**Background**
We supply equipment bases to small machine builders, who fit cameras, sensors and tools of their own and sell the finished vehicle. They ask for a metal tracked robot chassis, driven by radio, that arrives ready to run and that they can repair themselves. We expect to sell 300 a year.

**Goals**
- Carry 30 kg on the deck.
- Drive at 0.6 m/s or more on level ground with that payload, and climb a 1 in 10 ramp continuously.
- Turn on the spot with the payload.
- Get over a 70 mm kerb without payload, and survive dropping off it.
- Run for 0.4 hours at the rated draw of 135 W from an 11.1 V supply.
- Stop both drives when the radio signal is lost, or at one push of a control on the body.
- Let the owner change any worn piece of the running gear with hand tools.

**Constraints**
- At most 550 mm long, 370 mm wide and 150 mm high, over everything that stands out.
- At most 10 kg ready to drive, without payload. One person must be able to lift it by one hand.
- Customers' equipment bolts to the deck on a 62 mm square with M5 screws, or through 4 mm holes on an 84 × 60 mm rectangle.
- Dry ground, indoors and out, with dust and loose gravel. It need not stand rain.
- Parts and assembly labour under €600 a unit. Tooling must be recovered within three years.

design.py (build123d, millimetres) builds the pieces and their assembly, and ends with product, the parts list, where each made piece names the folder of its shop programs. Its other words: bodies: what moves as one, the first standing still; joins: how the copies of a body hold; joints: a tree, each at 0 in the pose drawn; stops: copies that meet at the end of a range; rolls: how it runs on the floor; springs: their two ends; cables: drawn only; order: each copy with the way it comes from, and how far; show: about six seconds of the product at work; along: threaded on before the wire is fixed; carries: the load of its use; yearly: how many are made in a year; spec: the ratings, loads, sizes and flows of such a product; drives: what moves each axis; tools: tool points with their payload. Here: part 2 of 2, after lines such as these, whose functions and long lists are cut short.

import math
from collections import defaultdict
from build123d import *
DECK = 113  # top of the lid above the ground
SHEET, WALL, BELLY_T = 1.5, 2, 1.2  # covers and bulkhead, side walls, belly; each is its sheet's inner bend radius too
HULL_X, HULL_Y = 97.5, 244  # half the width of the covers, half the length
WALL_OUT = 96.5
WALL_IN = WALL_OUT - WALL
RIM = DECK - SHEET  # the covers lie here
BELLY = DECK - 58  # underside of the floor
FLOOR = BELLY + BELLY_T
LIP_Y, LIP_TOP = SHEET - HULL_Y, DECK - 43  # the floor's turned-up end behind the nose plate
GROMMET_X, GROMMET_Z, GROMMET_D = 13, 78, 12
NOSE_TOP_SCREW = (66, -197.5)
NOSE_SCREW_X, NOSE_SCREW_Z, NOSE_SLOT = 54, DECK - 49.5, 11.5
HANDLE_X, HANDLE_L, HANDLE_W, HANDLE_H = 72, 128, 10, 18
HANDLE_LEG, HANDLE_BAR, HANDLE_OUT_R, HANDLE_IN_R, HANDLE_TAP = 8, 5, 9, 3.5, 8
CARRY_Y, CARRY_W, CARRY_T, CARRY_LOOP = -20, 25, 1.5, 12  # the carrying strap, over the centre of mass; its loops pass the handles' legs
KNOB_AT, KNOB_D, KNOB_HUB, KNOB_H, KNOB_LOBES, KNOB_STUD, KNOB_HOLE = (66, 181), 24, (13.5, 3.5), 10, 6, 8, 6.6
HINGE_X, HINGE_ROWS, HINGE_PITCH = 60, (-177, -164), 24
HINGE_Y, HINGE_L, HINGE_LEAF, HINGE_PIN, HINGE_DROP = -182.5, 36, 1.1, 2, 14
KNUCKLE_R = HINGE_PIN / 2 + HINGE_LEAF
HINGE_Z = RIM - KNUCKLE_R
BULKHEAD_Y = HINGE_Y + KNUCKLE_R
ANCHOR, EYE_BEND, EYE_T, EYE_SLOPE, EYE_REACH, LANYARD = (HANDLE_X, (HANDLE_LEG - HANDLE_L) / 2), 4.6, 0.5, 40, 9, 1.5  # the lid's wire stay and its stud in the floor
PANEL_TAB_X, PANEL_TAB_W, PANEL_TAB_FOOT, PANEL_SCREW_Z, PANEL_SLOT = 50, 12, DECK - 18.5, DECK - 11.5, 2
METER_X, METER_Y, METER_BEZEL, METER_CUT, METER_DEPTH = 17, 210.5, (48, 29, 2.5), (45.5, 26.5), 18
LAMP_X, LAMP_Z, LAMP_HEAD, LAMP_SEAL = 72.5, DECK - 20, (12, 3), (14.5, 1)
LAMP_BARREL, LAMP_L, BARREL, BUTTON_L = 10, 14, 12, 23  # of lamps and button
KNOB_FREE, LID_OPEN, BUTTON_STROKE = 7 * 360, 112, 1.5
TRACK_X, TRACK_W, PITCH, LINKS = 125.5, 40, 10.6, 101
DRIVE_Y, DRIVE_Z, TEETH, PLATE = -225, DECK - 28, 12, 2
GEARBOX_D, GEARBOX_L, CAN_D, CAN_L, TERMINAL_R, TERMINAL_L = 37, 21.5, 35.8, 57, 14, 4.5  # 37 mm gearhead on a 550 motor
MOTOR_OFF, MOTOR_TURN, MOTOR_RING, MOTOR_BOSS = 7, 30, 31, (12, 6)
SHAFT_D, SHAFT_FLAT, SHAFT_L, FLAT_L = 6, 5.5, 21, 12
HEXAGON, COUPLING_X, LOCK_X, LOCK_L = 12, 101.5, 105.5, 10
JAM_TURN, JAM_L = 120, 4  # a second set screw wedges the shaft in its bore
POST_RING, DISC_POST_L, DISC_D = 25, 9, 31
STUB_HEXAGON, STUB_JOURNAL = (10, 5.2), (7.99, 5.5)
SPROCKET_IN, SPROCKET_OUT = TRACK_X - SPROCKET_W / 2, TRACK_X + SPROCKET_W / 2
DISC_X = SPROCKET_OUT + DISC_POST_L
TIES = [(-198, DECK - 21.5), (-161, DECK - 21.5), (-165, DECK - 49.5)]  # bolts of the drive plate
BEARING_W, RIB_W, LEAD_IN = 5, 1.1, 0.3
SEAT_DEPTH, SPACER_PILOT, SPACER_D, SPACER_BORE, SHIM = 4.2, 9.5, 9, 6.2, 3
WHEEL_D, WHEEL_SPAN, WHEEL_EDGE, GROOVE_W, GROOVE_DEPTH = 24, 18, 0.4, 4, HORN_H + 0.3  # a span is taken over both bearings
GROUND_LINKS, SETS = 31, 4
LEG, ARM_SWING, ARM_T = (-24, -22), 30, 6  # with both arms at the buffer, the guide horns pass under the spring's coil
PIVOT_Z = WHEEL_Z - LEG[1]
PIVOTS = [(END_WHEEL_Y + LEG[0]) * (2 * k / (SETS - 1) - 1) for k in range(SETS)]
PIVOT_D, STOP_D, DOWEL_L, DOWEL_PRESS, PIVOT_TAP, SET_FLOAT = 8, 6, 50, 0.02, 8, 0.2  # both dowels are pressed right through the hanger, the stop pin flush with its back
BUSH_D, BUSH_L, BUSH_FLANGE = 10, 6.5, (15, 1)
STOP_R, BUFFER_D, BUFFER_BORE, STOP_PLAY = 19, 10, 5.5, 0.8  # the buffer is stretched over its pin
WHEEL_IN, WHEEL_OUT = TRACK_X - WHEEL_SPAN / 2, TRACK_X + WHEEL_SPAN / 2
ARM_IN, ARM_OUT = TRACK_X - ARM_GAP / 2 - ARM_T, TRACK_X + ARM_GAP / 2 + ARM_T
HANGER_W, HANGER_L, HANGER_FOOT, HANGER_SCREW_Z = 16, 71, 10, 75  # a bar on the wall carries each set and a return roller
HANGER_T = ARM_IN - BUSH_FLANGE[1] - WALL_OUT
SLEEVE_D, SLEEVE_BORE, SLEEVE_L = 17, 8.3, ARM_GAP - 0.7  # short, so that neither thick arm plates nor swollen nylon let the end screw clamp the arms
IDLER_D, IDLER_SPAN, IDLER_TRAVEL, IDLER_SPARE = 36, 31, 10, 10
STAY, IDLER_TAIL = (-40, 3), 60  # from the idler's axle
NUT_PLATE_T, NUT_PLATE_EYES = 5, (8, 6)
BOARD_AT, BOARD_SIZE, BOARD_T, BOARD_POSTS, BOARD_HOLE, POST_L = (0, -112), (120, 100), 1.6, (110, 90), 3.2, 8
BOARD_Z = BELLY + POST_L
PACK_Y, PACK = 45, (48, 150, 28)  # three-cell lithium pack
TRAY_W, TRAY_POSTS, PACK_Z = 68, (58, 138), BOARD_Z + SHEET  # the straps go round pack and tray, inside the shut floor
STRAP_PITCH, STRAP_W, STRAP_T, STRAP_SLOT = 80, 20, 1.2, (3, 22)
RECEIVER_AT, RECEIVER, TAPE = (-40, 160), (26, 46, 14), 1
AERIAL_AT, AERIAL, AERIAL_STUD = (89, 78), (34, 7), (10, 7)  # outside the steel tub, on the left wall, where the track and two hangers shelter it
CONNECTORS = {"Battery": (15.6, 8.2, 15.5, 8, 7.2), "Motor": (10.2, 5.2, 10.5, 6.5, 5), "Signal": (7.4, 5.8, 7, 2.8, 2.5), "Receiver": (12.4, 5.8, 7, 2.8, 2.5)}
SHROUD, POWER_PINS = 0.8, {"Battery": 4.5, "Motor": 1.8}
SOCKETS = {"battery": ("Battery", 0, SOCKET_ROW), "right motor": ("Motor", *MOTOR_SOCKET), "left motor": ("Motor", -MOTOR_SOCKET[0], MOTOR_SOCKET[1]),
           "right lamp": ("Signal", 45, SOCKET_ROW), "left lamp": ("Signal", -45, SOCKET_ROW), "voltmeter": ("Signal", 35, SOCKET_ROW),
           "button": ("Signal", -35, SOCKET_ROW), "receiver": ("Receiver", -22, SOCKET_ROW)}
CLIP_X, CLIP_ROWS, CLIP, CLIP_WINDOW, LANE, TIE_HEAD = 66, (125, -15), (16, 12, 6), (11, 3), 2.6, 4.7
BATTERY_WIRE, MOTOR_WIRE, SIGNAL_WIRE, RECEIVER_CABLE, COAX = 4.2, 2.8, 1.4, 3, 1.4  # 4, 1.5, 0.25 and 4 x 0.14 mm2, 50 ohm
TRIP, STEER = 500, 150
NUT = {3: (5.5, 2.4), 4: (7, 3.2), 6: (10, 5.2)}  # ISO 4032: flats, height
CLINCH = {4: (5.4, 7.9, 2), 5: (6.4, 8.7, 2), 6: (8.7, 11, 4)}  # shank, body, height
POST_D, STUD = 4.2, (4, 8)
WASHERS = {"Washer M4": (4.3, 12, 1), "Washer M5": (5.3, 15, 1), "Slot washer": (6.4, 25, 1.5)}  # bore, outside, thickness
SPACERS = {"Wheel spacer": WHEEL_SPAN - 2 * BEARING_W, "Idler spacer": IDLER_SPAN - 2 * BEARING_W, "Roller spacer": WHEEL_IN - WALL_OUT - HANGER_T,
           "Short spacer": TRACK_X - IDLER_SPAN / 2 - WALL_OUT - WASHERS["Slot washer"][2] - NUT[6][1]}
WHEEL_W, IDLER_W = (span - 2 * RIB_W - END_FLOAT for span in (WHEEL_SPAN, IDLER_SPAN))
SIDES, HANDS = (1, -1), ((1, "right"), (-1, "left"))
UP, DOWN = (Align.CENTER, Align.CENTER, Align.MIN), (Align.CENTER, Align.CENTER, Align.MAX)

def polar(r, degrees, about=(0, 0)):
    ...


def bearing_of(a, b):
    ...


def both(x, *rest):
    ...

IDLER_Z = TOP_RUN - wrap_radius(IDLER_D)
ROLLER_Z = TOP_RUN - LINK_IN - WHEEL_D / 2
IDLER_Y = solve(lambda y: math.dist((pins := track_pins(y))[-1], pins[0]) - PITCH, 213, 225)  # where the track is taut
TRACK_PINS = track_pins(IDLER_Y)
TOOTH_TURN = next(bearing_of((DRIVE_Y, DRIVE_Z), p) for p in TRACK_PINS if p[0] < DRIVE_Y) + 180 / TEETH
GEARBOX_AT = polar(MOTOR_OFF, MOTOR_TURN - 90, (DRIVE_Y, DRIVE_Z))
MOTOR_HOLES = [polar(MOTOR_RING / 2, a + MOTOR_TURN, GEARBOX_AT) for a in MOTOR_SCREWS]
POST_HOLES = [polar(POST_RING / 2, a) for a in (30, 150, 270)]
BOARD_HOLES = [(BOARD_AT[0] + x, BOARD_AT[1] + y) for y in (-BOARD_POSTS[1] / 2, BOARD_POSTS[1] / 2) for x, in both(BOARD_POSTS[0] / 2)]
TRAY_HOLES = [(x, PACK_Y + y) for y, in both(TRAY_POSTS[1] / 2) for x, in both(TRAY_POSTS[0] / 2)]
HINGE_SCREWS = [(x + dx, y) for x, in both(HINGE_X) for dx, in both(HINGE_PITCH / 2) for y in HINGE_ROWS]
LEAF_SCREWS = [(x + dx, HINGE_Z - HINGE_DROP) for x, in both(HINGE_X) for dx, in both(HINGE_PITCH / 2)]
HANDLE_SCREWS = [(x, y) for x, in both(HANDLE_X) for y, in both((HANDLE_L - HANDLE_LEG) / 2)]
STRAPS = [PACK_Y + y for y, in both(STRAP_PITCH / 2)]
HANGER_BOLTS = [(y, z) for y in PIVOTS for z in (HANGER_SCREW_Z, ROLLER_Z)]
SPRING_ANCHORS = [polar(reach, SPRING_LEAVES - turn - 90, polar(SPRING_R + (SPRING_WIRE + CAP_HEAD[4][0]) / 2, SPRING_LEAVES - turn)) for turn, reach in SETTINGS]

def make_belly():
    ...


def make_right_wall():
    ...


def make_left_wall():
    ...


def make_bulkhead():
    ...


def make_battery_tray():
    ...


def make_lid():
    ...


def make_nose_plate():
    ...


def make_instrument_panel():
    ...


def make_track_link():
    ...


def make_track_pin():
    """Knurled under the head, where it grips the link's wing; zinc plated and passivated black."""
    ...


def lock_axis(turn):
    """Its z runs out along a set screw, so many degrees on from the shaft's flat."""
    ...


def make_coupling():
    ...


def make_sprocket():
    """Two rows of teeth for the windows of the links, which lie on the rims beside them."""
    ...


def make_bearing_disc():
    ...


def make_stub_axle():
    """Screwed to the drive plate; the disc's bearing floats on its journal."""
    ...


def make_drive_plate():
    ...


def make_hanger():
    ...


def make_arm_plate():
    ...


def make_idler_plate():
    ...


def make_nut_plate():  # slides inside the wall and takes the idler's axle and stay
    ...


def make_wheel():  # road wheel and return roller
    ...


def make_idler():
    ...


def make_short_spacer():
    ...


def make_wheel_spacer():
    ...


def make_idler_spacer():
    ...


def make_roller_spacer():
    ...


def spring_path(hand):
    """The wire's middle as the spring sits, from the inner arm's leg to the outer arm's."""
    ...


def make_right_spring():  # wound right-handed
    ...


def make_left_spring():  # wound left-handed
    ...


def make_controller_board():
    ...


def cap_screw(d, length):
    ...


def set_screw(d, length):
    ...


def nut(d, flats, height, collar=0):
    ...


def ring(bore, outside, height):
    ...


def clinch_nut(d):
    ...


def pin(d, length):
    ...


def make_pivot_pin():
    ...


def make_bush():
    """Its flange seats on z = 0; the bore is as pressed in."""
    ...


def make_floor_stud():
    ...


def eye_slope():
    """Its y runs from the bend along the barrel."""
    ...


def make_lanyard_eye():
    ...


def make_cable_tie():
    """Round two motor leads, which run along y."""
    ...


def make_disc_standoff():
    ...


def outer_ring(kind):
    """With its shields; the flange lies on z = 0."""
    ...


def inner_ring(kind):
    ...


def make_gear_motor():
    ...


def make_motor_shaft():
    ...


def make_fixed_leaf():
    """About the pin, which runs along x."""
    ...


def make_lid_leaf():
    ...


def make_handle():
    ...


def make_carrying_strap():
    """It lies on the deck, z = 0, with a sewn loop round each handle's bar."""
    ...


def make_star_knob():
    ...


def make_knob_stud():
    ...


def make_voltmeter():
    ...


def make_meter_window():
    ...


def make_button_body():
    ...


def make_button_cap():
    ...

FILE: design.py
def make_lamp_body():
    """The hull's face lies on z = 0."""
    with BuildPart() as lamp:
        with Locations((0, 0, LAMP_SEAL[1])):
            Cylinder(LAMP_HEAD[0] / 2, LAMP_HEAD[1], align=UP)
        chamfer(lamp.edges().sort_by(Axis.Z)[-1], 0.4)
        with Locations((0, 0, LAMP_SEAL[1])):
            Cylinder(LAMP_BARREL / 2, LAMP_L + LAMP_SEAL[1], align=DOWN)
        with Locations((0, 0, LAMP_SEAL[1] + LAMP_HEAD[1])):
            Cylinder(LAMP_HEAD[0] / 2 - 0.8, 1, align=DOWN, mode=Mode.SUBTRACT)
            Cone(1.5, 4.8, 5, align=DOWN, mode=Mode.SUBTRACT)  # reflector
    return lamp.part


def make_lamp_lens():
    with BuildPart() as lens:
        with Locations((0, 0, LAMP_SEAL[1] + LAMP_HEAD[1] - 1)):
            Cylinder(LAMP_HEAD[0] / 2 - 0.8, 1.6, align=UP)
        fillet(lens.edges().sort_by(Axis.Z)[-1], 0.6)
    return lens.part


def make_aerial():
    """Its base lies on z = 0; the lead leaves through the stud."""
    with BuildPart() as aerial:
        Cylinder(AERIAL[0] / 2, AERIAL[1], align=DOWN)
        chamfer(aerial.edges().sort_by(Axis.Z)[0], AERIAL[1] - 2)
        Cylinder(AERIAL_STUD[0] / 2, AERIAL_STUD[1], align=UP)
        chamfer(aerial.edges().sort_by(Axis.Z)[-1], 0.6)
    return aerial.part


def rounded_block(size, r):
    with BuildPart() as block:
        Box(*size, align=UP)
        fillet(block.edges().filter_by(Axis.Y), r)
    return block.part


def make_strap():
    low, high = -SHEET, PACK[2]
    with BuildPart() as strap:
        with BuildSketch(Plane.XZ):
            with Locations((0, (low + high) / 2)):
                RectangleRounded(PACK[0] + 2 * STRAP_T, high - low + 2 * STRAP_T, STRAP_T + 0.5)
                RectangleRounded(PACK[0], high - low, 0.5, mode=Mode.SUBTRACT)
        extrude(amount=STRAP_W / 2, both=True)
    return strap.part


def make_grommet():
    with BuildPart() as grommet:
        with Locations((0, 0, 1), (0, 0, -SHEET - 1)):
            Cylinder(8, 2)
        Cylinder(GROMMET_D / 2, SHEET, align=DOWN)
        Cylinder(4, 10, mode=Mode.SUBTRACT)
    return grommet.part


def keyed_outline(kind, inset=0):
    """Two corners are cut off, so that the plug goes in one way only."""
    with BuildSketch(mode=Mode.PRIVATE) as outline:
        Rectangle(*(size - 2 * inset for size in CONNECTORS[kind][:2]))
        chamfer(outline.vertices().group_by(Axis.X)[0], CONNECTORS[kind][1] / 4)
    return outline.sketch


def socket(kind):
    height = CONNECTORS[kind][2]
    with BuildPart() as shell:
        extrude(keyed_outline(kind), height)
        extrude(Plane.XY.offset(height) * keyed_outline(kind, SHROUD), -height / 2, mode=Mode.SUBTRACT)
    return shell.part


def plug(kind):
    with BuildPart() as shell:
        extrude(keyed_outline(kind), CONNECTORS[kind][3])
        extrude(keyed_outline(kind, SHROUD), -CONNECTORS[kind][2] / 2)
        chamfer(shell.edges().group_by(Axis.Z)[0], 0.3)
    return shell.part


def make_cable_clip():
    with BuildPart() as clip:
        with BuildSketch(Plane.XZ):
            with Locations((0, CLIP[2] / 2)):
                Rectangle(CLIP_WINDOW[0] + 2, CLIP[2])
                RectangleRounded(*CLIP_WINDOW, 1, mode=Mode.SUBTRACT)
            Rectangle(CLIP[0], 1, align=(Align.CENTER, Align.MIN))
        extrude(amount=CLIP[1] / 2, both=True)
    return clip.part


# Where the copies stand, what moves as one, and the order of assembly

places, bodies = defaultdict(list), defaultdict(list, hull=[])
joins, joints, stops, springs, drives, order, cables = [], [], [], [], [], [], []
running = {}  # each wheel's joint, and the radius at which the track turns it
inserts = {}  # what is clinched into the tub, by its place
X, Y, Z = Vector(1, 0, 0), Vector(0, 1, 0), Vector(0, 0, 1)


def fit(piece, place=Location(), body="hull"):
    places[piece].append(place)
    bodies[body].append(name := f"{piece}-{len(places[piece])}")
    return name


def at(point, z_dir=Z, x_dir=None):
    return Location(Plane(origin=point, x_dir=x_dir or (Y if abs(z_dir.X) > 0.9 else X), z_dir=z_dir))


def flat(side, x, y, z, facing=1, t=PLATE):
    """A plate whose inner face lies x from the middle; its own x runs along y, or against it."""
    return at((side * (x + t / 2) - facing * t / 2, y, z), X * facing, Y * facing)


def put(names, way=None, travel=None):
    step = {"put": [names] if isinstance(names, str) else list(names)}
    return step | ({"from": way, "travel": travel} if travel else {"path": way} if way else {})


def group(name, *steps):
    order.append({"group": name, "steps": list(steps)})
    return "@" + name


def hinge(name, on, point, **more):
    joints.append({"name": name, "type": "hinge", "on": on, "moves": name, "at": point, "axis": X} | more)


def locked(screw, thread):
    joins.append([screw, thread, "glue"])  # thread locker, which a key undoes
    return screw


def fit_bearing(seat, point, way, turns, stays, kind="Bearing"):
    """Its flange lies at point; it is pressed into seat along way, by both rings."""
    rings = fit(f"{kind} outer ring", at(point, way), turns), fit(f"{kind} inner ring", at(point, way), stays)
    joins.append([rings[0], seat, "press"])
    return put(rings, -way, 8)


def fit_wheel(name, on, side, y, z, piece="Wheel", width=WHEEL_W, between="Wheel spacer"):
    """A wheel with its two bearings and the spacer between them, built aside."""
    out, spot = X * side, lambda dx: (side * (TRACK_X + dx), y, z)
    wheel, end = fit(piece, at(spot(-width / 2), out), name), SPACERS[between] / 2 + BEARING_W
    hinge(name, on, spot(0))
    running[name] = (IDLER_D if piece == "Idler" else WHEEL_D) / 2
    return group(name, put(wheel), fit_bearing(wheel, spot(-end), out, name, on), put(fit(between, at(spot(BEARING_W - end), out), on), out, width + 2), fit_bearing(wheel, spot(end), -out, name, on))


def fit_tub():
    """Nuts, posts and stud are clinched into the single sheets; the tub is then welded and coated."""
    belly, bulkhead, walls = fit("Belly"), fit("Bulkhead"), {1: fit("Right wall"), -1: fit("Left wall")}

    def clinch(piece, sheet, point, way, comes_from):
        joins.append([name := fit(piece, at(point, way)), sheet, "press"])
        inserts[point] = name
        return put(name, comes_from, 10)

    order.append(put(belly))
    for side in SIDES:
        order.append(clinch("Clinch nut M4", belly, (side * NOSE_SCREW_X, LIP_Y + BELLY_T, NOSE_SCREW_Z), Y, Y))
        order.append(clinch("Clinch nut M4", belly, (side * PANEL_TAB_X, HULL_Y - BELLY_T, PANEL_SCREW_Z), -Y, -Y))
    order.extend(clinch("Board post", belly, (x, y, BELLY), Z, -Z) for x, y in BOARD_HOLES + TRAY_HOLES)
    order.append(clinch("Floor stud", belly, (*ANCHOR, BELLY), Z, -Z))
    for side, hand in HANDS:
        nuts = [clinch(f"Clinch nut M{d}", walls[side], (side * x, y, RIM - WALL), -Z, -Z) for d, (x, y) in ((5, KNOB_AT), (4, NOSE_TOP_SCREW))]
        nuts += [clinch(f"Clinch nut M{d}", walls[side], (side * WALL_IN, *p), X * -side, X * -side) for d, holes in ((4, TIES), (6, HANGER_BOLTS)) for p in holes]
        order.append(put(group(f"{hand} wall", put(walls[side]), *nuts), X * side, 60))
        joins.extend([[walls[side], belly, "weld"], [bulkhead, walls[side], "weld"]])  # stitched TIG fillets
        if side > 0:
            order.append(put(bulkhead, -X, 200))
    joins.append([bulkhead, belly, "weld"])
    return belly, bulkhead, walls


def into_insert(piece, place):
    """A screw, locked in the clinch nut or post that is nearest."""
    return locked(fit(piece, place), inserts[min(inserts, key=lambda point: math.dist(point, place.position))])


def fit_drive(side, hand):
    name, out, spot = f"{hand} drive", X * side, lambda x, y=DRIVE_Y, z=DRIVE_Z: (side * x, y, z)
    turned = lambda x, degrees: at(spot(x), out, Vector(0, *polar(side, degrees)))
    clock = TOOTH_TURN % 30 + 30 * (side < 0)
    motor, shaft = fit("Gear motor", turned(WALL_IN, MOTOR_TURN)), fit("Motor shaft", turned(WALL_IN, clock), name)
    order.append(put([motor, shaft], [out * -(SHAFT_L + 0.5), Vector(0, -35, 60)]))
    order.append(put([locked(fit("Screw M3x5", at(spot(WALL_OUT, *p), out)), motor) for p in MOTOR_HOLES], out, 30))
    hub = turned(COUPLING_X, clock)
    on_posts = lambda x: [turned(x, clock) * Location(p) for p in POST_HOLES]
    disc, coupling, sprocket = fit("Bearing disc", turned(DISC_X, clock), name), fit("Coupling", hub, name), fit("Sprocket", turned(SPROCKET_IN, clock), name)
    posts = [locked(fit("Disc standoff", p, name), sprocket) for p in on_posts(SPROCKET_OUT)]
    unit = group(
        f"{hand} sprocket", put(sprocket), put(coupling, -out, 45),
        put(fit("Washer M4", at(spot(SPROCKET_OUT), out), name), out, 20),
        put(locked(fit("Screw M4x8", at(spot(SPROCKET_OUT + WASHERS["Washer M4"][2]), out), name), coupling), out, 25),
        put(posts, out, 15), put(disc, out, 10),
        put([locked(fit("Screw M3x6", p, name), post) for p, post in zip(on_posts(DISC_X + PLATE), posts)], out, 15),
        fit_bearing(disc, spot(DISC_X + PLATE + RIB_W), -out, name, "hull", "Drive bearing"))
    order.append(put(unit, out, 40))
    for screw, turn, top in (("Lock screw", 0, SHAFT_FLAT - SHAFT_D / 2 + LOCK_L), ("Jam screw", JAM_TURN, SHAFT_D / 2 + JAM_L)):
        place = hub * lock_axis(turn) * Location((0, 0, top))
        order.append(put(locked(fit(screw, place, name), coupling), place.z_axis.direction, 35))
    hinge(name, "hull", spot(TRACK_X))
    drives.append({"joint": name, "by": [motor, shaft], "rated": 0.88, "peak": 2.5, "speed": 360 * 6, "brake": False})
    running[name] = TEETH * PITCH / math.tau


def tie_nuts(side, y, z, plate_x, seat=WALL_OUT, body="hull"):
    """The nuts of a long bolt from an outer plate to the wall: one under the plate, and one that jams it at the wall."""
    return fit("Lock nut M4", at((side * plate_x, y, z), X * -side), body), fit("Nut M4", at((side * seat, y, z), X * side), body)


def fit_drive_plate(side, hand):
    out, spot = X * side, lambda x, y=DRIVE_Y, z=DRIVE_Z: (side * x, y, z)
    plate_x = DISC_X + PLATE + RIB_W + STUB_HEXAGON[1]
    plate, stub = fit("Drive plate", flat(side, plate_x, DRIVE_Y, DRIVE_Z)), fit("Stub axle", at(spot(plate_x), -out))
    screws = [into_insert("Screw M4x70", at(spot(plate_x + PLATE, *p), out)) for p in TIES]
    near, far = zip(*[tie_nuts(side, *p, plate_x) for p in TIES])
    unit = group(f"{hand} drive plate", put(plate), put([locked(fit("Screw M6x12", at(spot(plate_x + PLATE), out)), stub), *screws], out, 80),
                 put([stub, *near], -out, 80), put(far, -out, 80))
    order.append(put(unit, out, 80))


def fit_idler(side, hand):
    """From the axle's head to the nut plate, face bears on face; axle and stay are done up from outside."""
    name, out, spot = f"{hand} tensioner", X * side, lambda x, p=(0, 0): (side * x, IDLER_Y + p[0], IDLER_Z + p[1])
    on_axle = lambda piece, x, p=(0, 0): fit(piece, at(spot(x, p), out), name)
    nut_x, outer = WALL_OUT + WASHERS["Slot washer"][2], TRACK_X + IDLER_SPAN / 2
    plate_x = outer + SPACERS["Short spacer"]
    wheel = fit_wheel(f"{hand} idler", name, side, IDLER_Y, IDLER_Z, "Idler", IDLER_W, "Idler spacer")
    bolt, stay = on_axle("Screw M6x65", plate_x + PLATE), on_axle("Screw M4x60", plate_x + PLATE, STAY)
    near, far = tie_nuts(side, *spot(0, STAY)[1:], plate_x, WALL_OUT + WASHERS["Washer M4"][2], name)
    stack = [on_axle("Short spacer", nut_x + NUT[6][1]), on_axle("Nut M6", nut_x), on_axle("Slot washer", WALL_OUT), far, on_axle("Washer M4", WALL_OUT, STAY)]
    unit = group(name, put(fit("Idler plate", flat(side, plate_x, IDLER_Y, IDLER_Z), name)), put([bolt, stay], out, 75),
                 put([on_axle("Short spacer", outer), near], -out, 75), put(wheel, -out, 75), *[put(piece, -out, 40) for piece in stack])
    clamp = fit("Nut plate", flat(side, WALL_IN - NUT_PLATE_T, IDLER_Y, IDLER_Z, t=NUT_PLATE_T), name)
    order.extend([put(clamp, [-out * 45, Z * 70]), put(unit, out, 80)])
    # The taut track ends the range outward; the slots run on by 17 mm of track, more than a link, to take up load and wear.
    joints.insert(0, {"name": name, "type": "slide", "on": "hull", "moves": name, "at": spot(WALL_OUT), "axis": -Y, "range": [0, IDLER_TRAVEL], "holds_by": [clamp, walls[side]]})
    stops.append({"joint": name, "at": IDLER_TRAVEL, "between": [bolt, walls[side]]})


def fit_arm(side, name, label, y, facing, buffer):
    """An arm with its bush, spring anchor and wheel, built aside. Arm a is the inner one; both axles end inboard, in a nut and a stub of thread."""
    arm, out, spot = f"{name} arm {label}", X * side, lambda x, p=(0, 0): (side * x, y + facing * p[0], PIVOT_Z + p[1])
    back, toward = (ARM_IN, 1) if label == "a" else (ARM_OUT, -1)
    face = back + toward * ARM_T
    plate, bush = fit("Arm plate", flat(side, min(back, face), y, PIVOT_Z, facing, ARM_T), arm), fit("Bush", at(spot(back), -out * toward), arm)
    joins.append([bush, plate, "press"])
    anchor = locked(fit("Screw M4x6", at(spot(face, SPRING_ANCHORS[0]), out * toward), arm), plate)
    wheel, shim = fit_wheel(f"{name} wheel {label}", arm, side, *spot(0, LEG)[1:]), fit("Shim", at(spot(face, LEG), out * toward), arm)
    bolt = fit("Screw M6x35" if label == "a" else "Screw M6x40", at(spot(max(back, WHEEL_OUT), LEG), out), arm)
    axle_nut = locked(fit("Nut M6", at(spot(min(back, WHEEL_IN), LEG), -out), arm), bolt)
    stack = [wheel, shim, group(f"{arm} plate", put(plate), put(bush, -out * toward, 10), put(anchor, out * toward, 15))][::toward]
    hinge(arm, "hull", spot(TRACK_X), axis=X * -facing, range=[0, ARM_SWING])
    stops.extend({"joint": arm, "at": end, "between": [plate, buffer]} for end in (0, ARM_SWING))
    return group(arm, put(bolt), *[put(piece, -out, 60) for piece in [*stack, axle_nut]])


def fit_set(side, name, y):
    """Two arms on the hanger's pivot pin; the spring between them holds both down on the buffer. The set is built on the bench, and bolted on from outside."""
    out, spot, facing = X * side, lambda x, z=PIVOT_Z: (side * x, y, z), 1 if y > 0 else -1
    end = ARM_OUT + BUSH_FLANGE[1] + SET_FLOAT
    hanger, pivot = fit("Hanger", at(spot(WALL_OUT), out, Y * side)), fit("Pivot pin", at(spot(end), -out))
    stop, buffer = fit("Stop pin", at(spot(WALL_OUT, PIVOT_Z + STOP_R), out)), fit("Buffer", at(spot(ARM_IN, PIVOT_Z + STOP_R), out))
    joins.extend([[pivot, hanger, "press"], [stop, hanger, "press"], [buffer, stop, "press"]])
    inner, outer = fit_arm(side, name, "a", y, facing, buffer), fit_arm(side, name, "b", y, -facing, buffer)
    seat, wound = at(spot(TRACK_X), X * facing, Y * facing), side * facing
    spring, path = fit("Right spring" if wound > 0 else "Left spring", seat), seat * SPRING_PATHS[wound]
    springs.append({"copy": spring, "from": [f"{name} arm a", path @ 0], "to": [f"{name} arm b", path @ 1]})
    stack = [buffer, inner, fit("Spring sleeve", at(spot(TRACK_X - SLEEVE_L / 2), out)), spring, outer, fit("Washer M5", at(spot(end), out)),
             locked(fit("Screw M5x8", at(spot(end + WASHERS["Washer M5"][2]), out)), pivot)]
    order.append(put(group(name, put(hanger), put([pivot, stop], out, 15), *[put(piece, out, 60) for piece in stack]), out, 70))
    order.append(put(into_insert("Screw M6x16", at(spot(WALL_OUT + HANGER_T, HANGER_SCREW_Z), out)), out, 60))
    roller = group(f"{name} roller on its bolt", put(fit_wheel(f"{name} roller", "hull", side, y, ROLLER_Z)), put(into_insert("Screw M6x45", at(spot(WHEEL_OUT, ROLLER_Z), out)), out, 60),
                   put(fit("Roller spacer", at(spot(WALL_OUT + HANGER_T, ROLLER_Z), out)), -out, 45))
    order.append(put(roller, out, 70))


def fit_track(side):
    # The track is pinned up on the bench and closed round the wheels with its last pin, before the idler is pulled out and clamped.
    rows, pins = defaultdict(list), []
    for k, (a, b) in enumerate(zip(TRACK_PINS, TRACK_PINS[1:] + TRACK_PINS[:1])):
        tread = bearing_of(a, b) - 90
        link = fit("Track link", at((side * TRACK_X, (a[0] + b[0]) / 2, (a[1] + b[1]) / 2), Vector(0, *polar(1, tread)), -X))
        rows[k % 2 if k < LINKS - 1 else 2, round(tread) % 360].append(link)
        pins.append(fit("Track pin", at((side * (TRACK_X + TRACK_W / 2), *b), X * side)))
        joins.append([pins[-1], link, "press"])
    order.extend(put(links, Vector(0, *polar(1, tread)), 15) for (_, tread), links in sorted(rows.items()))
    order.append(put(pins, X * side, TRACK_W + 5))


SPRING_PATHS = {hand: spring_path(hand) for hand in SIDES}
belly, bulkhead, walls = fit_tub()
for side, hand in HANDS:
    fit_drive(side, hand)
    fit_idler(side, hand)
    for k, y in enumerate(PIVOTS):
        fit_set(side, f"{hand} set {k + 1}", y)
    fit_track(side)
    fit_drive_plate(side, hand)


def fit_electrics():
    board = fit("Controller board", Location((*BOARD_AT, BOARD_Z)))
    sockets, plugs = [], []
    for kind, x, y in SOCKETS.values():
        seat = Location((BOARD_AT[0] + x, BOARD_AT[1] + y, BOARD_Z + BOARD_T))
        sockets.append(fit(f"{kind} socket", seat))
        plugs.append(fit(f"{kind} plug", seat * Location((0, 0, CONNECTORS[kind][2]))))
        joins.extend([[sockets[-1], board, "solder"], [plugs[-1], sockets[-1], "press"]])  # a plug is held by its sprung contacts and pulls out by hand
    order.extend([put(group("controller", put(board), put(sockets, Z, 10)), Z, 60), put([into_insert("Screw M3x6", Location((x, y, BOARD_Z + BOARD_T))) for x, y in BOARD_HOLES], Z, 60)])
    clips = [fit("Cable clip", Location((*p, FLOOR))) for p in [(RECEIVER_AT[0], PACK_Y)] + [p for y in CLIP_ROWS for p in both(CLIP_X, y)]]
    joins.extend([clip, belly, "glue"] for clip in clips)
    order.append(put(clips, Z, 60))
    for x, in both(GROMMET_X):
        joins.append([grommet := fit("Grommet", at((x, BULKHEAD_Y + SHEET, GROMMET_Z), Y)), bulkhead, "snap"])
        tie = fit("Cable tie", Location((x, BULKHEAD_Y - 2 - TIE_HEAD / 2, GROMMET_Z)))  # keeps a pull off the motor's tags
        order.extend([put(grommet, [Y * 15, Z * 50]), put(tie) | {"in_place": "tied"}])
    tape, receiver = fit("Foam tape", Location((*RECEIVER_AT, FLOOR))), fit("Receiver", Location((*RECEIVER_AT, FLOOR + TAPE)))
    joins.extend([[tape, belly, "glue"], [receiver, tape, "glue"]])
    tray, screws = fit("Battery tray", Location((0, PACK_Y, BOARD_Z))), [into_insert("Screw M3x6", Location((*p, PACK_Z))) for p in TRAY_HOLES]
    pack, straps = fit("Battery", Location((0, PACK_Y, PACK_Z))), [fit("Battery strap", Location((0, y, PACK_Z))) for y in STRAPS]
    joins.extend([strap, piece, "tie"] for strap in straps for piece in (pack, tray))  # closed by their hooks and loops
    order.extend([*[put(piece, Z, 60) for piece in (tape, receiver, tray, screws, pack)], put(straps) | {"in_place": "threaded"}])
    order.extend([put(fit("Aerial", at((-WALL_OUT, *AERIAL_AT), X)), -X, 60), put(fit("Aerial nut", at((-WALL_IN, *AERIAL_AT), X)), [X * 25, Z * 50])])
    face = lambda x, depth=0: at((x, HULL_Y - depth, LAMP_Z), Y * (-1 if depth else 1))
    for x, in both(LAMP_X):
        lamp = [fit(piece, face(x)) for piece in ("Lamp", "Lamp lens", "Lamp seal")]
        order.extend([put(lamp, Y, 30), put(locked(fit("Lamp nut", face(x, BELLY_T)), lamp[0]), [-Y * 16, Z * 40])])  # the soft seal leaves the nut little preload against the tracks' shaking
    order.extend([put([fit("Button body", face(0)), fit("Button cap", face(0), "button")], Y, 30), put(fit("Button nut", face(0, BELLY_T)), [-Y * 26, Z * 40])])
    order.append(put(plugs, Z, 50))
    joints.append({"name": "button", "type": "slide", "on": "hull", "moves": "button", "at": (0, HULL_Y, LAMP_Z), "axis": -Y, "range": [0, BUTTON_STROKE]})


def eye_places():
    """The lanyard's eyes, on the floor stud and under the handle screw above it."""
    return at((*ANCHOR, FLOOR), Z, -X), at((*ANCHOR, RIM), -Z)


def fit_covers():
    panel, spot = fit("Instrument panel"), Location((METER_X, METER_Y, DECK))
    meter = fit("Voltmeter", spot), fit("Meter window", spot)
    joins.extend([[meter[0], panel, "snap"], [meter[1], meter[0], "glue"]])  # the meter is sold with its window
    order.extend([put(panel, Z, 30), put([into_insert("Screw M4x8", at((x, HULL_Y + SHEET, PANEL_SCREW_Z), Y)) for x, in both(PANEL_TAB_X)], Y, 20), put(meter, Z, 30)])
    leaves = {x > 0: [fit(piece, Location((x, HINGE_Y, HINGE_Z)), body) for piece, body in (("Fixed leaf", "hull"), ("Lid leaf", "lid"))] for x, in both(HINGE_X)}
    order.extend(put(pair, Z, 30) for pair in leaves.values())
    order.append(put([locked(fit("Screw M3x5", at((x, BULKHEAD_Y + SHEET, z), Y)), leaves[x > 0][0]) for x, z in LEAF_SCREWS], [Y * 30, Z * 40]))
    nose = fit("Nose plate")
    order.extend([put(nose, Z - Y, 40), put([into_insert("Screw M4x8", Location((*p, DECK))) for p in both(*NOSE_TOP_SCREW)], Z, 20),
                  put([into_insert("Screw M4x8", at((x, -HULL_Y, NOSE_SCREW_Z), -Y)) for x, in both(NOSE_SCREW_X)], -Y, 20)])
    low, high = eye_places()
    order.extend([put(fit("Lanyard eye", low), Z, 60), put(fit("Lock nut M4", Location((*ANCHOR, FLOOR + EYE_T))), Z, 60)])  # done up last, with the lid open
    lid, handles = fit("Lid", body="lid"), {x > 0: fit("Handle", at((x, 0, DECK), X), "lid") for x, in both(HANDLE_X)}
    strap = fit("Carrying strap", Location((0, CARRY_Y, DECK)), "lid")
    joins.extend([strap, handle, "tie"] for handle in handles.values())  # its sewn loops go on the bars before the handles are screwed down
    seats = [(*p, RIM - EYE_T * (p == ANCHOR)) for p in HANDLE_SCREWS]
    unit = group("lid", put(lid), put(handles.values(), Z, 20), put(strap) | {"in_place": "threaded"}, put(fit("Lanyard eye", high, "lid"), -Z, 20),
                 put([locked(fit("Screw M4x8", at(p, -Z), "lid"), handles[p[0] > 0]) for p in seats], -Z, 20))
    screws = [locked(fit("Screw M3x5", Location((*p, DECK)), "lid"), leaves[p[0] > 0][1]) for p in HINGE_SCREWS]
    order.extend([put(unit, Z, 40), put(screws, Z, 20)])
    for side, hand in HANDS:
        name, point = f"{hand} knob", (side * KNOB_AT[0], KNOB_AT[1], DECK)
        order.append(put([fit(piece, Location(point), name) for piece in ("Star knob", "Knob stud")], Z, 20))
        joints.append({"name": name, "type": "screw", "on": "hull", "moves": name, "at": point, "axis": Z, "pitch": 0.8, "range": [0, KNOB_FREE], "comes_out": True})
    joints.insert(0, {"name": "lid", "type": "hinge", "on": "hull", "moves": "lid", "at": (0, HINGE_Y, HINGE_Z), "axis": X, "range": [0, LID_OPEN],
                      "after": {"right knob": KNOB_FREE, "left knob": KNOB_FREE}, "holds_by": "hand"})
    # The lanyard comes taut and takes the load 4 degrees before this screw's head would meet the nose plate
    stops.append({"joint": "lid", "at": LID_OPEN, "between": [screws[2], nose]})


def lead(d, colour, *stations):
    cables.append({"d": d, "finish": f"{colour} rubber", "through": [["hull", point, way] for point, way in stations]})


def twin(d, *stations):
    """A red and a black lead, side by side. A station is a point, the way on, and the distance between the two."""
    for colour, side in zip(("red", "black"), SIDES):
        lead(d, colour, *[(Vector(point) + X * (side * apart / 2), way) for point, way, apart in stations])


def plug_top(name):
    kind, x, y = SOCKETS[name]
    return Vector(BOARD_AT[0] + x, BOARD_AT[1] + y, BOARD_Z + BOARD_T + sum(CONNECTORS[kind][2:4]))


def lay_cables():
    top, pitch = plug_top("battery"), CONNECTORS["Battery"][4]
    twin(BATTERY_WIRE, ((0, PACK_Y - PACK[1] / 2, PACK_Z + PACK[2] - 5), -Y, pitch), (top + (0, 14, 14), -Y, pitch), (top, -Z, pitch))
    for side, hand in HANDS:
        near, far = (Vector(side * GROMMET_X, *polar(TERMINAL_R, MOTOR_TURN + turn, GEARBOX_AT)) for turn in (0, 180))
        for colour, pole, start in (("red", side, [(near, Y)]), ("black", -side, [(far, Y - 1.5 * Z), (far + (0, 14, -7), Y)])):
            x, end = side * GROMMET_X + pole * (MOTOR_WIRE / 2 + 0.1), plug_top(f"{hand} motor") + X * (pole * CONNECTORS["Motor"][4] / 2)
            rise, fall = Vector(x, BULKHEAD_Y + 13, GROMMET_Z + 10), Vector(end.X, end.Y, GROMMET_Z + 10)
            lead(MOTOR_WIRE, colour, *start, *[((x, BULKHEAD_Y + dy, GROMMET_Z), Y) for dy in (-4, 3)], (rise, Z),
                 ((rise + fall + Z * (fall - rise).length) / 2, (fall - rise).normalized()), (fall, -Z), (end, -Z))
    pitch, low = CONNECTORS["Signal"][4], FLOOR + CLIP[2] / 2
    starts = {"button": (LANE - CLIP_X, [((0, HULL_Y - BUTTON_L, LAMP_Z), -Y, 2 * pitch), ((-10, 203, 85), Vector(-1, -1, -0.4), 1.2 * pitch), ((-54, 162, 77), Vector(-0.8, -1, -0.2), pitch)]),
              "voltmeter": (CLIP_X - LANE, [((METER_X + 15, METER_Y - 5, DECK - METER_DEPTH), -Z, pitch), ((METER_X + 22, 185, 75), Vector(0.5, -1, -0.4), pitch)])}
    starts |= {f"{hand} lamp": (side * (CLIP_X + LANE), [((side * LAMP_X, HULL_Y - LAMP_L, LAMP_Z), -Y, pitch)]) for side, hand in HANDS}
    for name, (x, start) in starts.items():
        top = plug_top(name)
        twin(SIGNAL_WIRE, *start, *[((x, y + end * CLIP[1], low), -Y, pitch) for y in CLIP_ROWS for end in SIDES], (top + (0, 9, 9), -Y, pitch), (top, -Z, pitch))
    top = plug_top("receiver")
    lead(RECEIVER_CABLE, "grey", ((RECEIVER_AT[0], RECEIVER_AT[1] - RECEIVER[1] / 2, FLOOR + TAPE + RECEIVER[2] / 2), -Y),
         *[((RECEIVER_AT[0], y, low), -Y) for y in (100, -10)], (top + (0, 12, 12), -Y), (top, -Z))
    stud, inlet = Vector(AERIAL_STUD[1] - WALL_OUT, *AERIAL_AT), Vector(RECEIVER_AT[0] - 8, RECEIVER_AT[1] - RECEIVER[1] / 2, FLOOR + TAPE + RECEIVER[2] - 3)
    lead(COAX, "black", (stud, X), (inlet, Y))
    low, high = (Plane(place * eye_slope() * Location((0, EYE_REACH, EYE_T / 2))) for place in eye_places())
    # The lanyard's wire is 210 long, and lies in a slack loop while the lid is shut
    cables.append({"d": LANYARD, "finish": "stainless steel", "through": [["hull", low.origin, low.y_dir], ["lid", high.origin, -high.y_dir]]})


fit_electrics()
fit_covers()
lay_cables()

SCREWS = [(3, 5), (3, 6), (4, 6), (4, 8), (5, 8), (6, 12), (6, 16), (6, 35), (6, 40), (6, 45), (6, 65)]


def copies(piece, shape):
    return [place * shape for place in places[piece]]


if __name__ == "__main__":
    assembly = Compound(children=[
        *copies("Belly", make_belly()),  # Belly
        *copies("Right wall", make_right_wall()),  # Right wall
        *copies("Left wall", make_left_wall()),  # Left wall
        *copies("Bulkhead", make_bulkhead()),  # Bulkhead
        *copies("Lid", make_lid()),  # Lid
        *copies("Nose plate", make_nose_plate()),  # Nose plate
        *copies("Instrument panel", make_instrument_panel()),  # Instrument panel
        *copies("Battery tray", make_battery_tray()),  # Battery tray
        *copies("Track link", make_track_link()),  # Track link
        *copies("Track pin", make_track_pin()),  # Track pin
        *copies("Coupling", make_coupling()),  # Coupling
        *copies("Sprocket", make_sprocket()),  # Sprocket
        *copies("Bearing disc", make_bearing_disc()),  # Bearing disc
        *copies("Stub axle", make_stub_axle()),  # Stub axle
        *copies("Drive plate", make_drive_plate()),  # Drive plate
        *copies("Hanger", make_hanger()),  # Hanger
        *copies("Arm plate", make_arm_plate()),  # Arm plate

        *copies("Idler plate", make_idler_plate()),  # Idler plate
        *copies("Nut plate", make_nut_plate()),  # Nut plate
        *copies("Wheel", make_wheel()),  # Wheel
        *copies("Idler", make_idler()),  # Idler
        *copies("Short spacer", make_short_spacer()),  # Short spacer
        *copies("Wheel spacer", make_wheel_spacer()),  # Wheel spacer
        *copies("Idler spacer", make_idler_spacer()),  # Idler spacer
        *copies("Roller spacer", make_roller_spacer()),  # Roller spacer
        *copies("Right spring", make_right_spring()),  # Right spring
        *copies("Left spring", make_left_spring()),  # Left spring
        *copies("Controller board", make_controller_board()),  # Controller board
        *copies("Gear motor", make_gear_motor()),  # Gear motor
        *copies("Motor shaft", make_motor_shaft()),  # Motor shaft
        *copies("Bearing outer ring", outer_ring("Bearing")),  # Bearing outer ring
        *copies("Bearing inner ring", inner_ring("Bearing")),  # Bearing inner ring
        *copies("Drive bearing outer ring", outer_ring("Drive bearing")),  # Drive bearing outer ring
        *copies("Drive bearing inner ring", inner_ring("Drive bearing")),  # Drive bearing inner ring
        *copies("Fixed leaf", make_fixed_leaf()),  # Fixed leaf
        *copies("Lid leaf", make_lid_leaf()),  # Lid leaf
        *copies("Handle", make_handle()),  # Handle
        *copies("Carrying strap", make_carrying_strap()),  # Carrying strap
        *copies("Star knob", make_star_knob()),  # Star knob
        *copies("Knob stud", make_knob_stud()),  # Knob stud
        *copies("Voltmeter", make_voltmeter()),  # Voltmeter
        *copies("Meter window", make_meter_window()),  # Meter window
        *copies("Button body", make_button_body()),  # Button body
        *copies("Button cap", make_button_cap()),  # Button cap
        *copies("Button nut", nut(BARREL, 14, 3)),  # Button nut
        *copies("Lamp", make_lamp_body()),  # Lamp
        *copies("Lamp lens", make_lamp_lens()),  # Lamp lens
        *copies("Lamp seal", ring(LAMP_BARREL, *LAMP_SEAL)),  # Lamp seal
        *copies("Lamp nut", nut(LAMP_BARREL, 13, 2.5)),  # Lamp nut
        *copies("Battery", rounded_block(PACK, 3)),  # Battery
        *copies("Battery strap", make_strap()),  # Battery strap
        *copies("Receiver", rounded_block(RECEIVER, 1.5)),  # Receiver
        *copies("Aerial", make_aerial()),  # Aerial
        *copies("Aerial nut", nut(AERIAL_STUD[0], 14, 3)),  # Aerial nut
        *copies("Foam tape", rounded_block((RECEIVER[0] - 4, RECEIVER[1] - 4, TAPE), 0.2)),  # Foam tape
        *copies("Grommet", make_grommet()),  # Grommet
        *copies("Battery socket", socket("Battery")),  # Battery socket
        *copies("Battery plug", plug("Battery")),  # Battery plug
        *copies("Motor socket", socket("Motor")),  # Motor socket
        *copies("Motor plug", plug("Motor")),  # Motor plug
        *copies("Signal socket", socket("Signal")),  # Signal socket
        *copies("Signal plug", plug("Signal")),  # Signal plug
        *copies("Receiver socket", socket("Receiver")),  # Receiver socket
        *copies("Receiver plug", plug("Receiver")),  # Receiver plug
        *copies("Cable clip", make_cable_clip()),  # Cable clip
        *copies("Disc standoff", make_disc_standoff()),  # Disc standoff
        *copies("Board post", ring(3, POST_D, POST_L)),  # Board post
        *copies("Pivot pin", make_pivot_pin()),  # Pivot pin
        *copies("Stop pin", pin(STOP_D, DOWEL_L)),  # Stop pin
        *copies("Buffer", ring(BUFFER_BORE, BUFFER_D, ARM_OUT - ARM_IN)),  # Buffer
        *copies("Bush", make_bush()),  # Bush
        *copies("Spring sleeve", ring(SLEEVE_BORE, SLEEVE_D, SLEEVE_L)),  # Spring sleeve
        *copies("Floor stud", make_floor_stud()),  # Floor stud
        *copies("Lanyard eye", make_lanyard_eye()),  # Lanyard eye
        *copies("Cable tie", make_cable_tie()),  # Cable tie
        *copies("Clinch nut M4", clinch_nut(4)),  # Clinch nut M4
        *copies("Clinch nut M5", clinch_nut(5)),  # Clinch nut M5
        *copies("Clinch nut M6", clinch_nut(6)),  # Clinch nut M6
        *copies("Screw M3x5", cap_screw(3, 5)),  # Screw M3x5
        *copies("Screw M3x6", cap_screw(3, 6)),  # Screw M3x6
        *copies("Screw M4x6", cap_screw(4, 6)),  # Screw M4x6
        *copies("Screw M4x8", cap_screw(4, 8)),  # Screw M4x8
        *copies("Screw M4x60", cap_screw(4, 60)),  # Screw M4x60
        *copies("Screw M4x70", cap_screw(4, 70)),  # Screw M4x70
        *copies("Screw M5x8", cap_screw(5, 8)),  # Screw M5x8
        *copies("Screw M6x12", cap_screw(6, 12)),  # Screw M6x12
        *copies("Screw M6x16", cap_screw(6, 16)),  # Screw M6x16
        *copies("Screw M6x35", cap_screw(6, 35)),  # Screw M6x35
        *copies("Screw M6x40", cap_screw(6, 40)),  # Screw M6x40
        *copies("Screw M6x45", cap_screw(6, 45)),  # Screw M6x45
        *copies("Screw M6x65", cap_screw(6, 65)),  # Screw M6x65
        *copies("Lock screw", set_screw(4, LOCK_L)),  # Lock screw
        *copies("Jam screw", set_screw(4, JAM_L)),  # Jam screw
        *copies("Nut M4", nut(4, *NUT[4])),  # Nut M4
        *copies("Nut M6", nut(6, *NUT[6])),  # Nut M6
        *copies("Lock nut M4", nut(4, *NUT[4], 1.8)),  # Lock nut M4
        *copies("Washer M4", ring(*WASHERS["Washer M4"])),  # Washer M4
        *copies("Washer M5", ring(*WASHERS["Washer M5"])),  # Washer M5
        *copies("Slot washer", ring(*WASHERS["Slot washer"])),  # Slot washer
        *copies("Shim", ring(6.1, SPACER_D, SHIM)),  # Shim
    ])


def made(name, material, finish, **more):
    return {name: {"folder": name.lower().replace(" ", "_"), "material": material, "finish": finish} | more}


def unit(bought, **parts):
    """The parts of one bought unit: name=(material, finish, grams, threads...)."""
    return {name.replace("_", " "): {"bought": bought, "material": material, "finish": finish, "grams": grams} | ({"threads": threads} if threads else {})
            for name, (material, finish, grams, *threads) in parts.items()}


def thread(d, pitch, start, end, male=False):
    return {"male": male, "d": d, "pitch": pitch, "from": start, "to": end}


WHITE, STAINLESS, ALUMINIUM = "#e4e5e7 paint", ("stainless steel 304", "stainless steel"), ("aluminium 6061-T6", "aluminium")
pieces = {}
for name in ("Belly", "Right wall", "Left wall", "Bulkhead", "Lid", "Nose plate", "Instrument panel"):
    pieces |= made(name, "mild steel S235", WHITE)
for name in ("Bearing disc", "Drive plate", "Idler plate"):
    pieces |= made(name, *STAINLESS)
for name in ("Hanger", "Arm plate", "Wheel", "Idler", *SPACERS):
    pieces |= made(name, *ALUMINIUM)
for name in ("Right spring", "Left spring"):
    pieces |= made(name, "stainless spring steel 301", "stainless steel")
pieces |= made("Battery tray", "aluminium 5052-H32", "aluminium")
pieces |= made("Track link", "zinc", "black paint") | made("Track pin", "cold-heading steel C10C", "blackened steel")
pieces |= made("Sprocket", "aluminium 7075-T6", "aluminium") | made("Nut plate", "mild steel S235", "zinc steel")
pieces |= made("Coupling", "brass C360", "brass") | made("Stub axle", "stainless steel 303", "stainless steel") | made("Controller board", "FR4", "green plastic")
pieces |= unit("gear motor 37 mm, 550 brushed, 12 V 40 W, 30:1, 360 rpm, 0.88 N m, 6 A",
               Gear_motor=("steel", "zinc steel", 345, *[thread(3, 0.5, (*p, 0), (*p, -3.5)) for p in (polar(MOTOR_RING / 2, a, (0, -MOTOR_OFF)) for a in range(30, 360, 60))]), Motor_shaft=("steel", "steel", 7))
pieces |= unit("flanged ball bearing F686ZZ, 6 x 13 x 5", Bearing_outer_ring=("bearing steel", "steel", 2.1), Bearing_inner_ring=("bearing steel", "steel", 0.9))
pieces |= unit("flanged ball bearing F688ZZ, 8 x 16 x 5", Drive_bearing_outer_ring=("bearing steel", "steel", 3.2), Drive_bearing_inner_ring=("bearing steel", "steel", 1.3))
pieces |= unit("flanged plain bush 8 x 10 x 6.5, flange 15, plastic", Bush=("filled pa6 with solid lubricant", "dark grey plastic", 0.4))
pieces |= unit("reversed butt hinge 36 x 1.1, stainless, M3 collars",
               Fixed_leaf=(*STAINLESS, 8, *[thread(3, 0.5, (x, KNUCKLE_R, -HINGE_DROP), (x, KNUCKLE_R - 3, -HINGE_DROP)) for x, in both(HINGE_PITCH / 2)]),
               Lid_leaf=(*STAINLESS, 7.5, *[thread(3, 0.5, (x, y - HINGE_Y, KNUCKLE_R), (x, y - HINGE_Y, KNUCKLE_R - 3)) for x, in both(HINGE_PITCH / 2) for y in HINGE_ROWS]))
pieces |= unit("flat cabinet handle 128 x 10 x 18, anodised aluminium, two M4 holes 120 apart",
               Handle=("aluminium 6063-T6", "aluminium", 21.5, *[thread(4, 0.7, (x, 0, 0), (x, HANDLE_TAP, 0)) for x, in both((HANDLE_L - HANDLE_LEG) / 2)]))
pieces |= unit("star knob 24, six lobes, M5x8 stud", Star_knob=("PA6", "black plastic", 3), Knob_stud=("steel", "zinc steel", 2.8, thread(5, 0.8, (0, 0, 0), (0, 0, -KNOB_STUD), True)))
pieces |= unit("panel voltmeter 48 x 29, three digits, two wires, 4.5 to 30 V, 20 mA", Voltmeter=("ABS", "black plastic", 17), Meter_window=("acrylic", "#6e5058 plastic", 1))
pieces |= unit("stainless latching power switch, 12 mm barrel, flush face, 2 A 36 V", Button_body=(*STAINLESS, 5, thread(BARREL, 0.75, (0, 0, 0), (0, 0, -12), True)), Button_cap=(*STAINLESS, 0.8),
               Button_nut=("brass", "nickel", 1.1, thread(BARREL, 0.75, (0, 0, 0), (0, 0, 3))))
pieces |= unit("LED headlamp 12 mm, white, 12 V 1 W", Lamp=("aluminium", "aluminium", 4, thread(LAMP_BARREL, 1, (0, 0, 0), (0, 0, -LAMP_L), True)), Lamp_lens=("PC", "clear", 0.2),
               Lamp_seal=("silicone", "clear", 0.1), Lamp_nut=("brass", "nickel", 1.4, thread(LAMP_BARREL, 1, (0, 0, 0), (0, 0, 2.5))))
pieces |= unit("hard-case lithium battery pack 3S, 11.1 V, 5400 mAh, 60 A, with protection board and thermistor", Battery=("ABS", "#27408b plastic", 400))
pieces |= unit("hook-and-loop strap 20 x 200", Battery_strap=("fabric", "black fabric", 2.5))
pieces |= unit("polyester webbing strap 25 x 1.5, a sewn loop 44 round at each end, 143 between the loops", Carrying_strap=("fabric", "black fabric", 9))
pieces |= unit("radio receiver 2.4 GHz, 6 channels, 5 V 50 mA, with failsafe and U.FL aerial socket", Receiver=("ABS", "black plastic", 15))
pieces |= unit("low-profile aerial 2.4 GHz for metal panels, 34 x 7, M10 stud, coaxial lead with U.FL plug",
               Aerial=("ABS", "black plastic", 9, thread(AERIAL_STUD[0], 1, (0, 0, 0), (0, 0, AERIAL_STUD[1]), True)), Aerial_nut=("brass", "nickel", 2.2, thread(AERIAL_STUD[0], 1, (0, 0, 0), (0, 0, 3))))
pieces |= unit("double-sided foam tape 1 mm", Foam_tape=("foam", "grey foam", 0.2))
pieces |= unit("rubber grommet for a 12 mm hole, 12 x 8, 1.5 mm panel", Grommet=("rubber", "black rubber", 0.9))
pieces |= unit("brass pillar M3 x 9 with a 6 mm stud, 5.5 across flats",
               Disc_standoff=("brass", "brass", 2, thread(3, 0.5, (0, 0, 0), (0, 0, -6), True), thread(3, 0.5, (0, 0, DISC_POST_L), (0, 0, DISC_POST_L - 6))))
pieces |= unit("large or penny washer ISO7093 M4, 12 x 1, zinc steel", Washer_M4=("mild steel", "zinc steel", 0.77))
pieces |= unit("large or penny washer M6, 25 x 1.5, zinc steel", Slot_washer=("mild steel", "zinc steel", 5.4))
pieces |= unit("large or penny washer ISO7093 M5, 15 x 1, zinc steel", Washer_M5=("mild steel", "zinc steel", 1.2))
pieces |= unit("stainless shim ring 6 x 9 x 3", Shim=(*STAINLESS, 0.8))
pieces |= unit("hardened dowel pin 6 m6 x 50, stainless, ISO 8734", Stop_pin=("stainless steel 420", "stainless steel", 10.9))
pieces |= unit("hardened dowel pin 8 m6 x 50, tapped M5, stainless, ISO 8735", Pivot_pin=("stainless steel 420", "stainless steel", 18, thread(5, 0.8, (0, 0, 0), (0, 0, PIVOT_TAP + 2))))
pieces |= unit("polyurethane tube 10 x 5.5, 90 Shore A, cut 36 long", Buffer=("TPU", "black rubber", 2.2))
pieces |= unit("round spacer M8 x 23.3, bore 8.3, outside 17, nylon", Spring_sleeve=("PA6", "black plastic", 4.7))
for name, length in (("Lock_screw", LOCK_L), ("Jam_screw", JAM_L)):
    pieces |= unit(f"cup point set screw M4 x {length}, ISO 4029, hardened 45H", **{name: ("hardened steel", "zinc steel", 0.065 * length, thread(4, 0.7, (0, 0, 0), (0, 0, -length), True))})
pieces |= unit("swaged eye M4 of a coated 1.5 mm wire lanyard, 500 N", Lanyard_eye=(*STAINLESS, 0.7))
pieces |= unit("nylon tie 2.5 wide, drawn tight round two leads and cut flush", Cable_tie=("PA6", "white plastic", 0.3))
pieces |= unit("XT60 connector, 30 A, 60 A peak", Battery_socket=("PA6", "yellow plastic", 3.5), Battery_plug=("PA6", "yellow plastic", 3.5))
pieces |= unit("XT30 connector, 15 A, 30 A peak", Motor_socket=("PA6", "yellow plastic", 0.9), Motor_plug=("PA6", "yellow plastic", 0.9))
pieces |= unit("JST XH connector, 2 poles, 3 A", Signal_socket=("PA6", "white plastic", 0.25), Signal_plug=("PA6", "white plastic", 0.2))
pieces |= unit("JST XH connector, 4 poles, 3 A", Receiver_socket=("PA6", "white plastic", 0.45), Receiver_plug=("PA6", "white plastic", 0.35))
pieces |= unit("self-adhesive cable clip 16 x 12", Cable_clip=("PA6", "white plastic", 0.7))
for length in (60, 70):
    pieces |= unit(f"socket cap screw M4 x {length}, threaded up to the head, A2", **{f"Screw_M4x{length}": (*STAINLESS, 0.8 + 0.08 * length, thread(4, 0.7, (0, 0, 0), (0, 0, -length), True))})
standard = {f"Screw M{d}x{length}": f"ISO4762 M{d}x{length}" for d, length in SCREWS}
standard |= {"Nut M4": "ISO4032 M4", "Nut M6": "ISO4032 M6", "Lock nut M4": "ISO10511 M4"}
clinched = {f"Clinch nut M{d}": f"CLINCH M{d}" for d in CLINCH} | {"Floor stud": f"STUD M{STUD[0]}x{STUD[1]}", "Board post": f"STANDOFF M3x{POST_L}"}  # hardened steel
pieces |= {name: {"bought": size, "finish": "stainless steel"} for name, size in standard.items()}  # A2-70; M6 axles are drawn up to 4 N m, so that their spacers carry the bending
pieces |= {name: {"bought": size, "finish": "zinc steel"} for name, size in clinched.items()}


def tracks_run(right, left):
    """The angles of all wheels when the tracks have run so many millimetres toward the lamps. The top run turns the rollers the same way."""
    return {name: -math.degrees((right if name.startswith("right") else left) / radius) for name, radius in running.items()}


def bump(*sets):
    """These suspension sets pass over a bump."""
    return {f"{hand} set {k + 1} arm {arm}": ARM_SWING * 0.6 * (k + 1 in sets) for _, hand in HANDS for k in range(SETS) for arm in "ab"}


product = {
    "name": "Metal tracked robot chassis",
    "yearly": 300,
    "pieces": pieces,
    # Each track is a chain of hinged links that its sprocket drives round, and that turns idler, rollers and road wheels.
    "bodies": bodies,
    "joins": joins,
    "joints": joints,
    "stops": stops,
    "springs": springs,
    "drives": drives,
    "tools": [{"on": "Lid-1", "at": (0, 0, DECK), "payload_kg": 30}],
    "carries": [{"on": ["Lid-1"], "newtons": 294}],
    "rolls": {"along": Y, "wheels": []},  # it rolls on its tracks, which the two drives move; no wheel touches the ground
    # Rails
    #   BAT, 11.1 V, 60 A: battery, 4 mm2 twin lead, XT60, 40 A blade fuse on the controller board.
    #   VM, 11.1 V, 12 A running and 40 A with both motors stalled: BAT through a 40 A relay, with a surge diode. The microcontroller measures it,
    #     and stops the motors under 9.9 V.
    #   +5V, 0.5 A: from VM by a 78M05, for the microcontroller, the current amplifiers and the receiver.
    # Users
    #   Each gear motor (6 A, 13 A in a laden turn, 20 A stalled): an H-bridge of four MOSFETs on VM, all off while the microcontroller is in reset;
    #     a 2 milliohm shunt, a 20 A blade fuse, a surge diode and a capacitor, XT30, 1.5 mm2 leads through a grommet. The microcontroller ramps the
    #     speed, allows 20 A for two seconds, and holds the heating over a minute to that of 6 A. The bridges slow the motors by shorting them;
    #     there is no holding brake and no encoder.
    #   Button: switches the relay's coil (80 mA) and so cuts the drives and everything else; XH plug, 0.25 mm2 twin lead along the left wall.
    #   Lamps (90 mA each) and voltmeter (20 mA): VM through a 1 A fuse; XH plugs, 0.25 mm2 twin leads along the walls.
    #   Receiver (50 mA): +5V, ground and two pulse channels to the microcontroller; XH plug, four-core cable. A coaxial lead runs to the aerial.
    "cables": cables,
    "order": order,
    "show": [{"move": {"button": BUTTON_STROKE}, "seconds": 0.2},
             {"light": True, "seconds": 0.2},
             {"move": tracks_run(STEER, 0), "seconds": 0.5},
             {"move": tracks_run(STEER, STEER), "seconds": 0.5},
             {"move": tracks_run(STEER + TRIP, STEER + TRIP) | {"roll": TRIP}, "seconds": 1.3},
             {"move": tracks_run(STEER, STEER) | {"roll": 0}, "seconds": 1.1},
             {"move": bump(1, 3), "seconds": 0.3},
             {"move": bump(2, 4), "seconds": 0.3},
             {"move": bump() | {"right knob": KNOB_FREE, "left knob": KNOB_FREE}, "seconds": 0.6},
             {"move": {"lid": 100}, "seconds": 1.3}],
    # Loads: carried by one handle; a road wheel while the laden robot balances on one set a side; a stalled drive
    "spec": {"size": [330, 500, None], "grams": 8930, "volts": 11.1, "watts": 135, "run_hours": 0.4,
             "loads": [{"on": "Handle-1", "newtons": 94, "way": Z}, {"on": bodies["right set 2 wheel b"][0], "newtons": 97, "way": Z}, {"joint": "right drive", "newton_metres": 2.5}]},
}
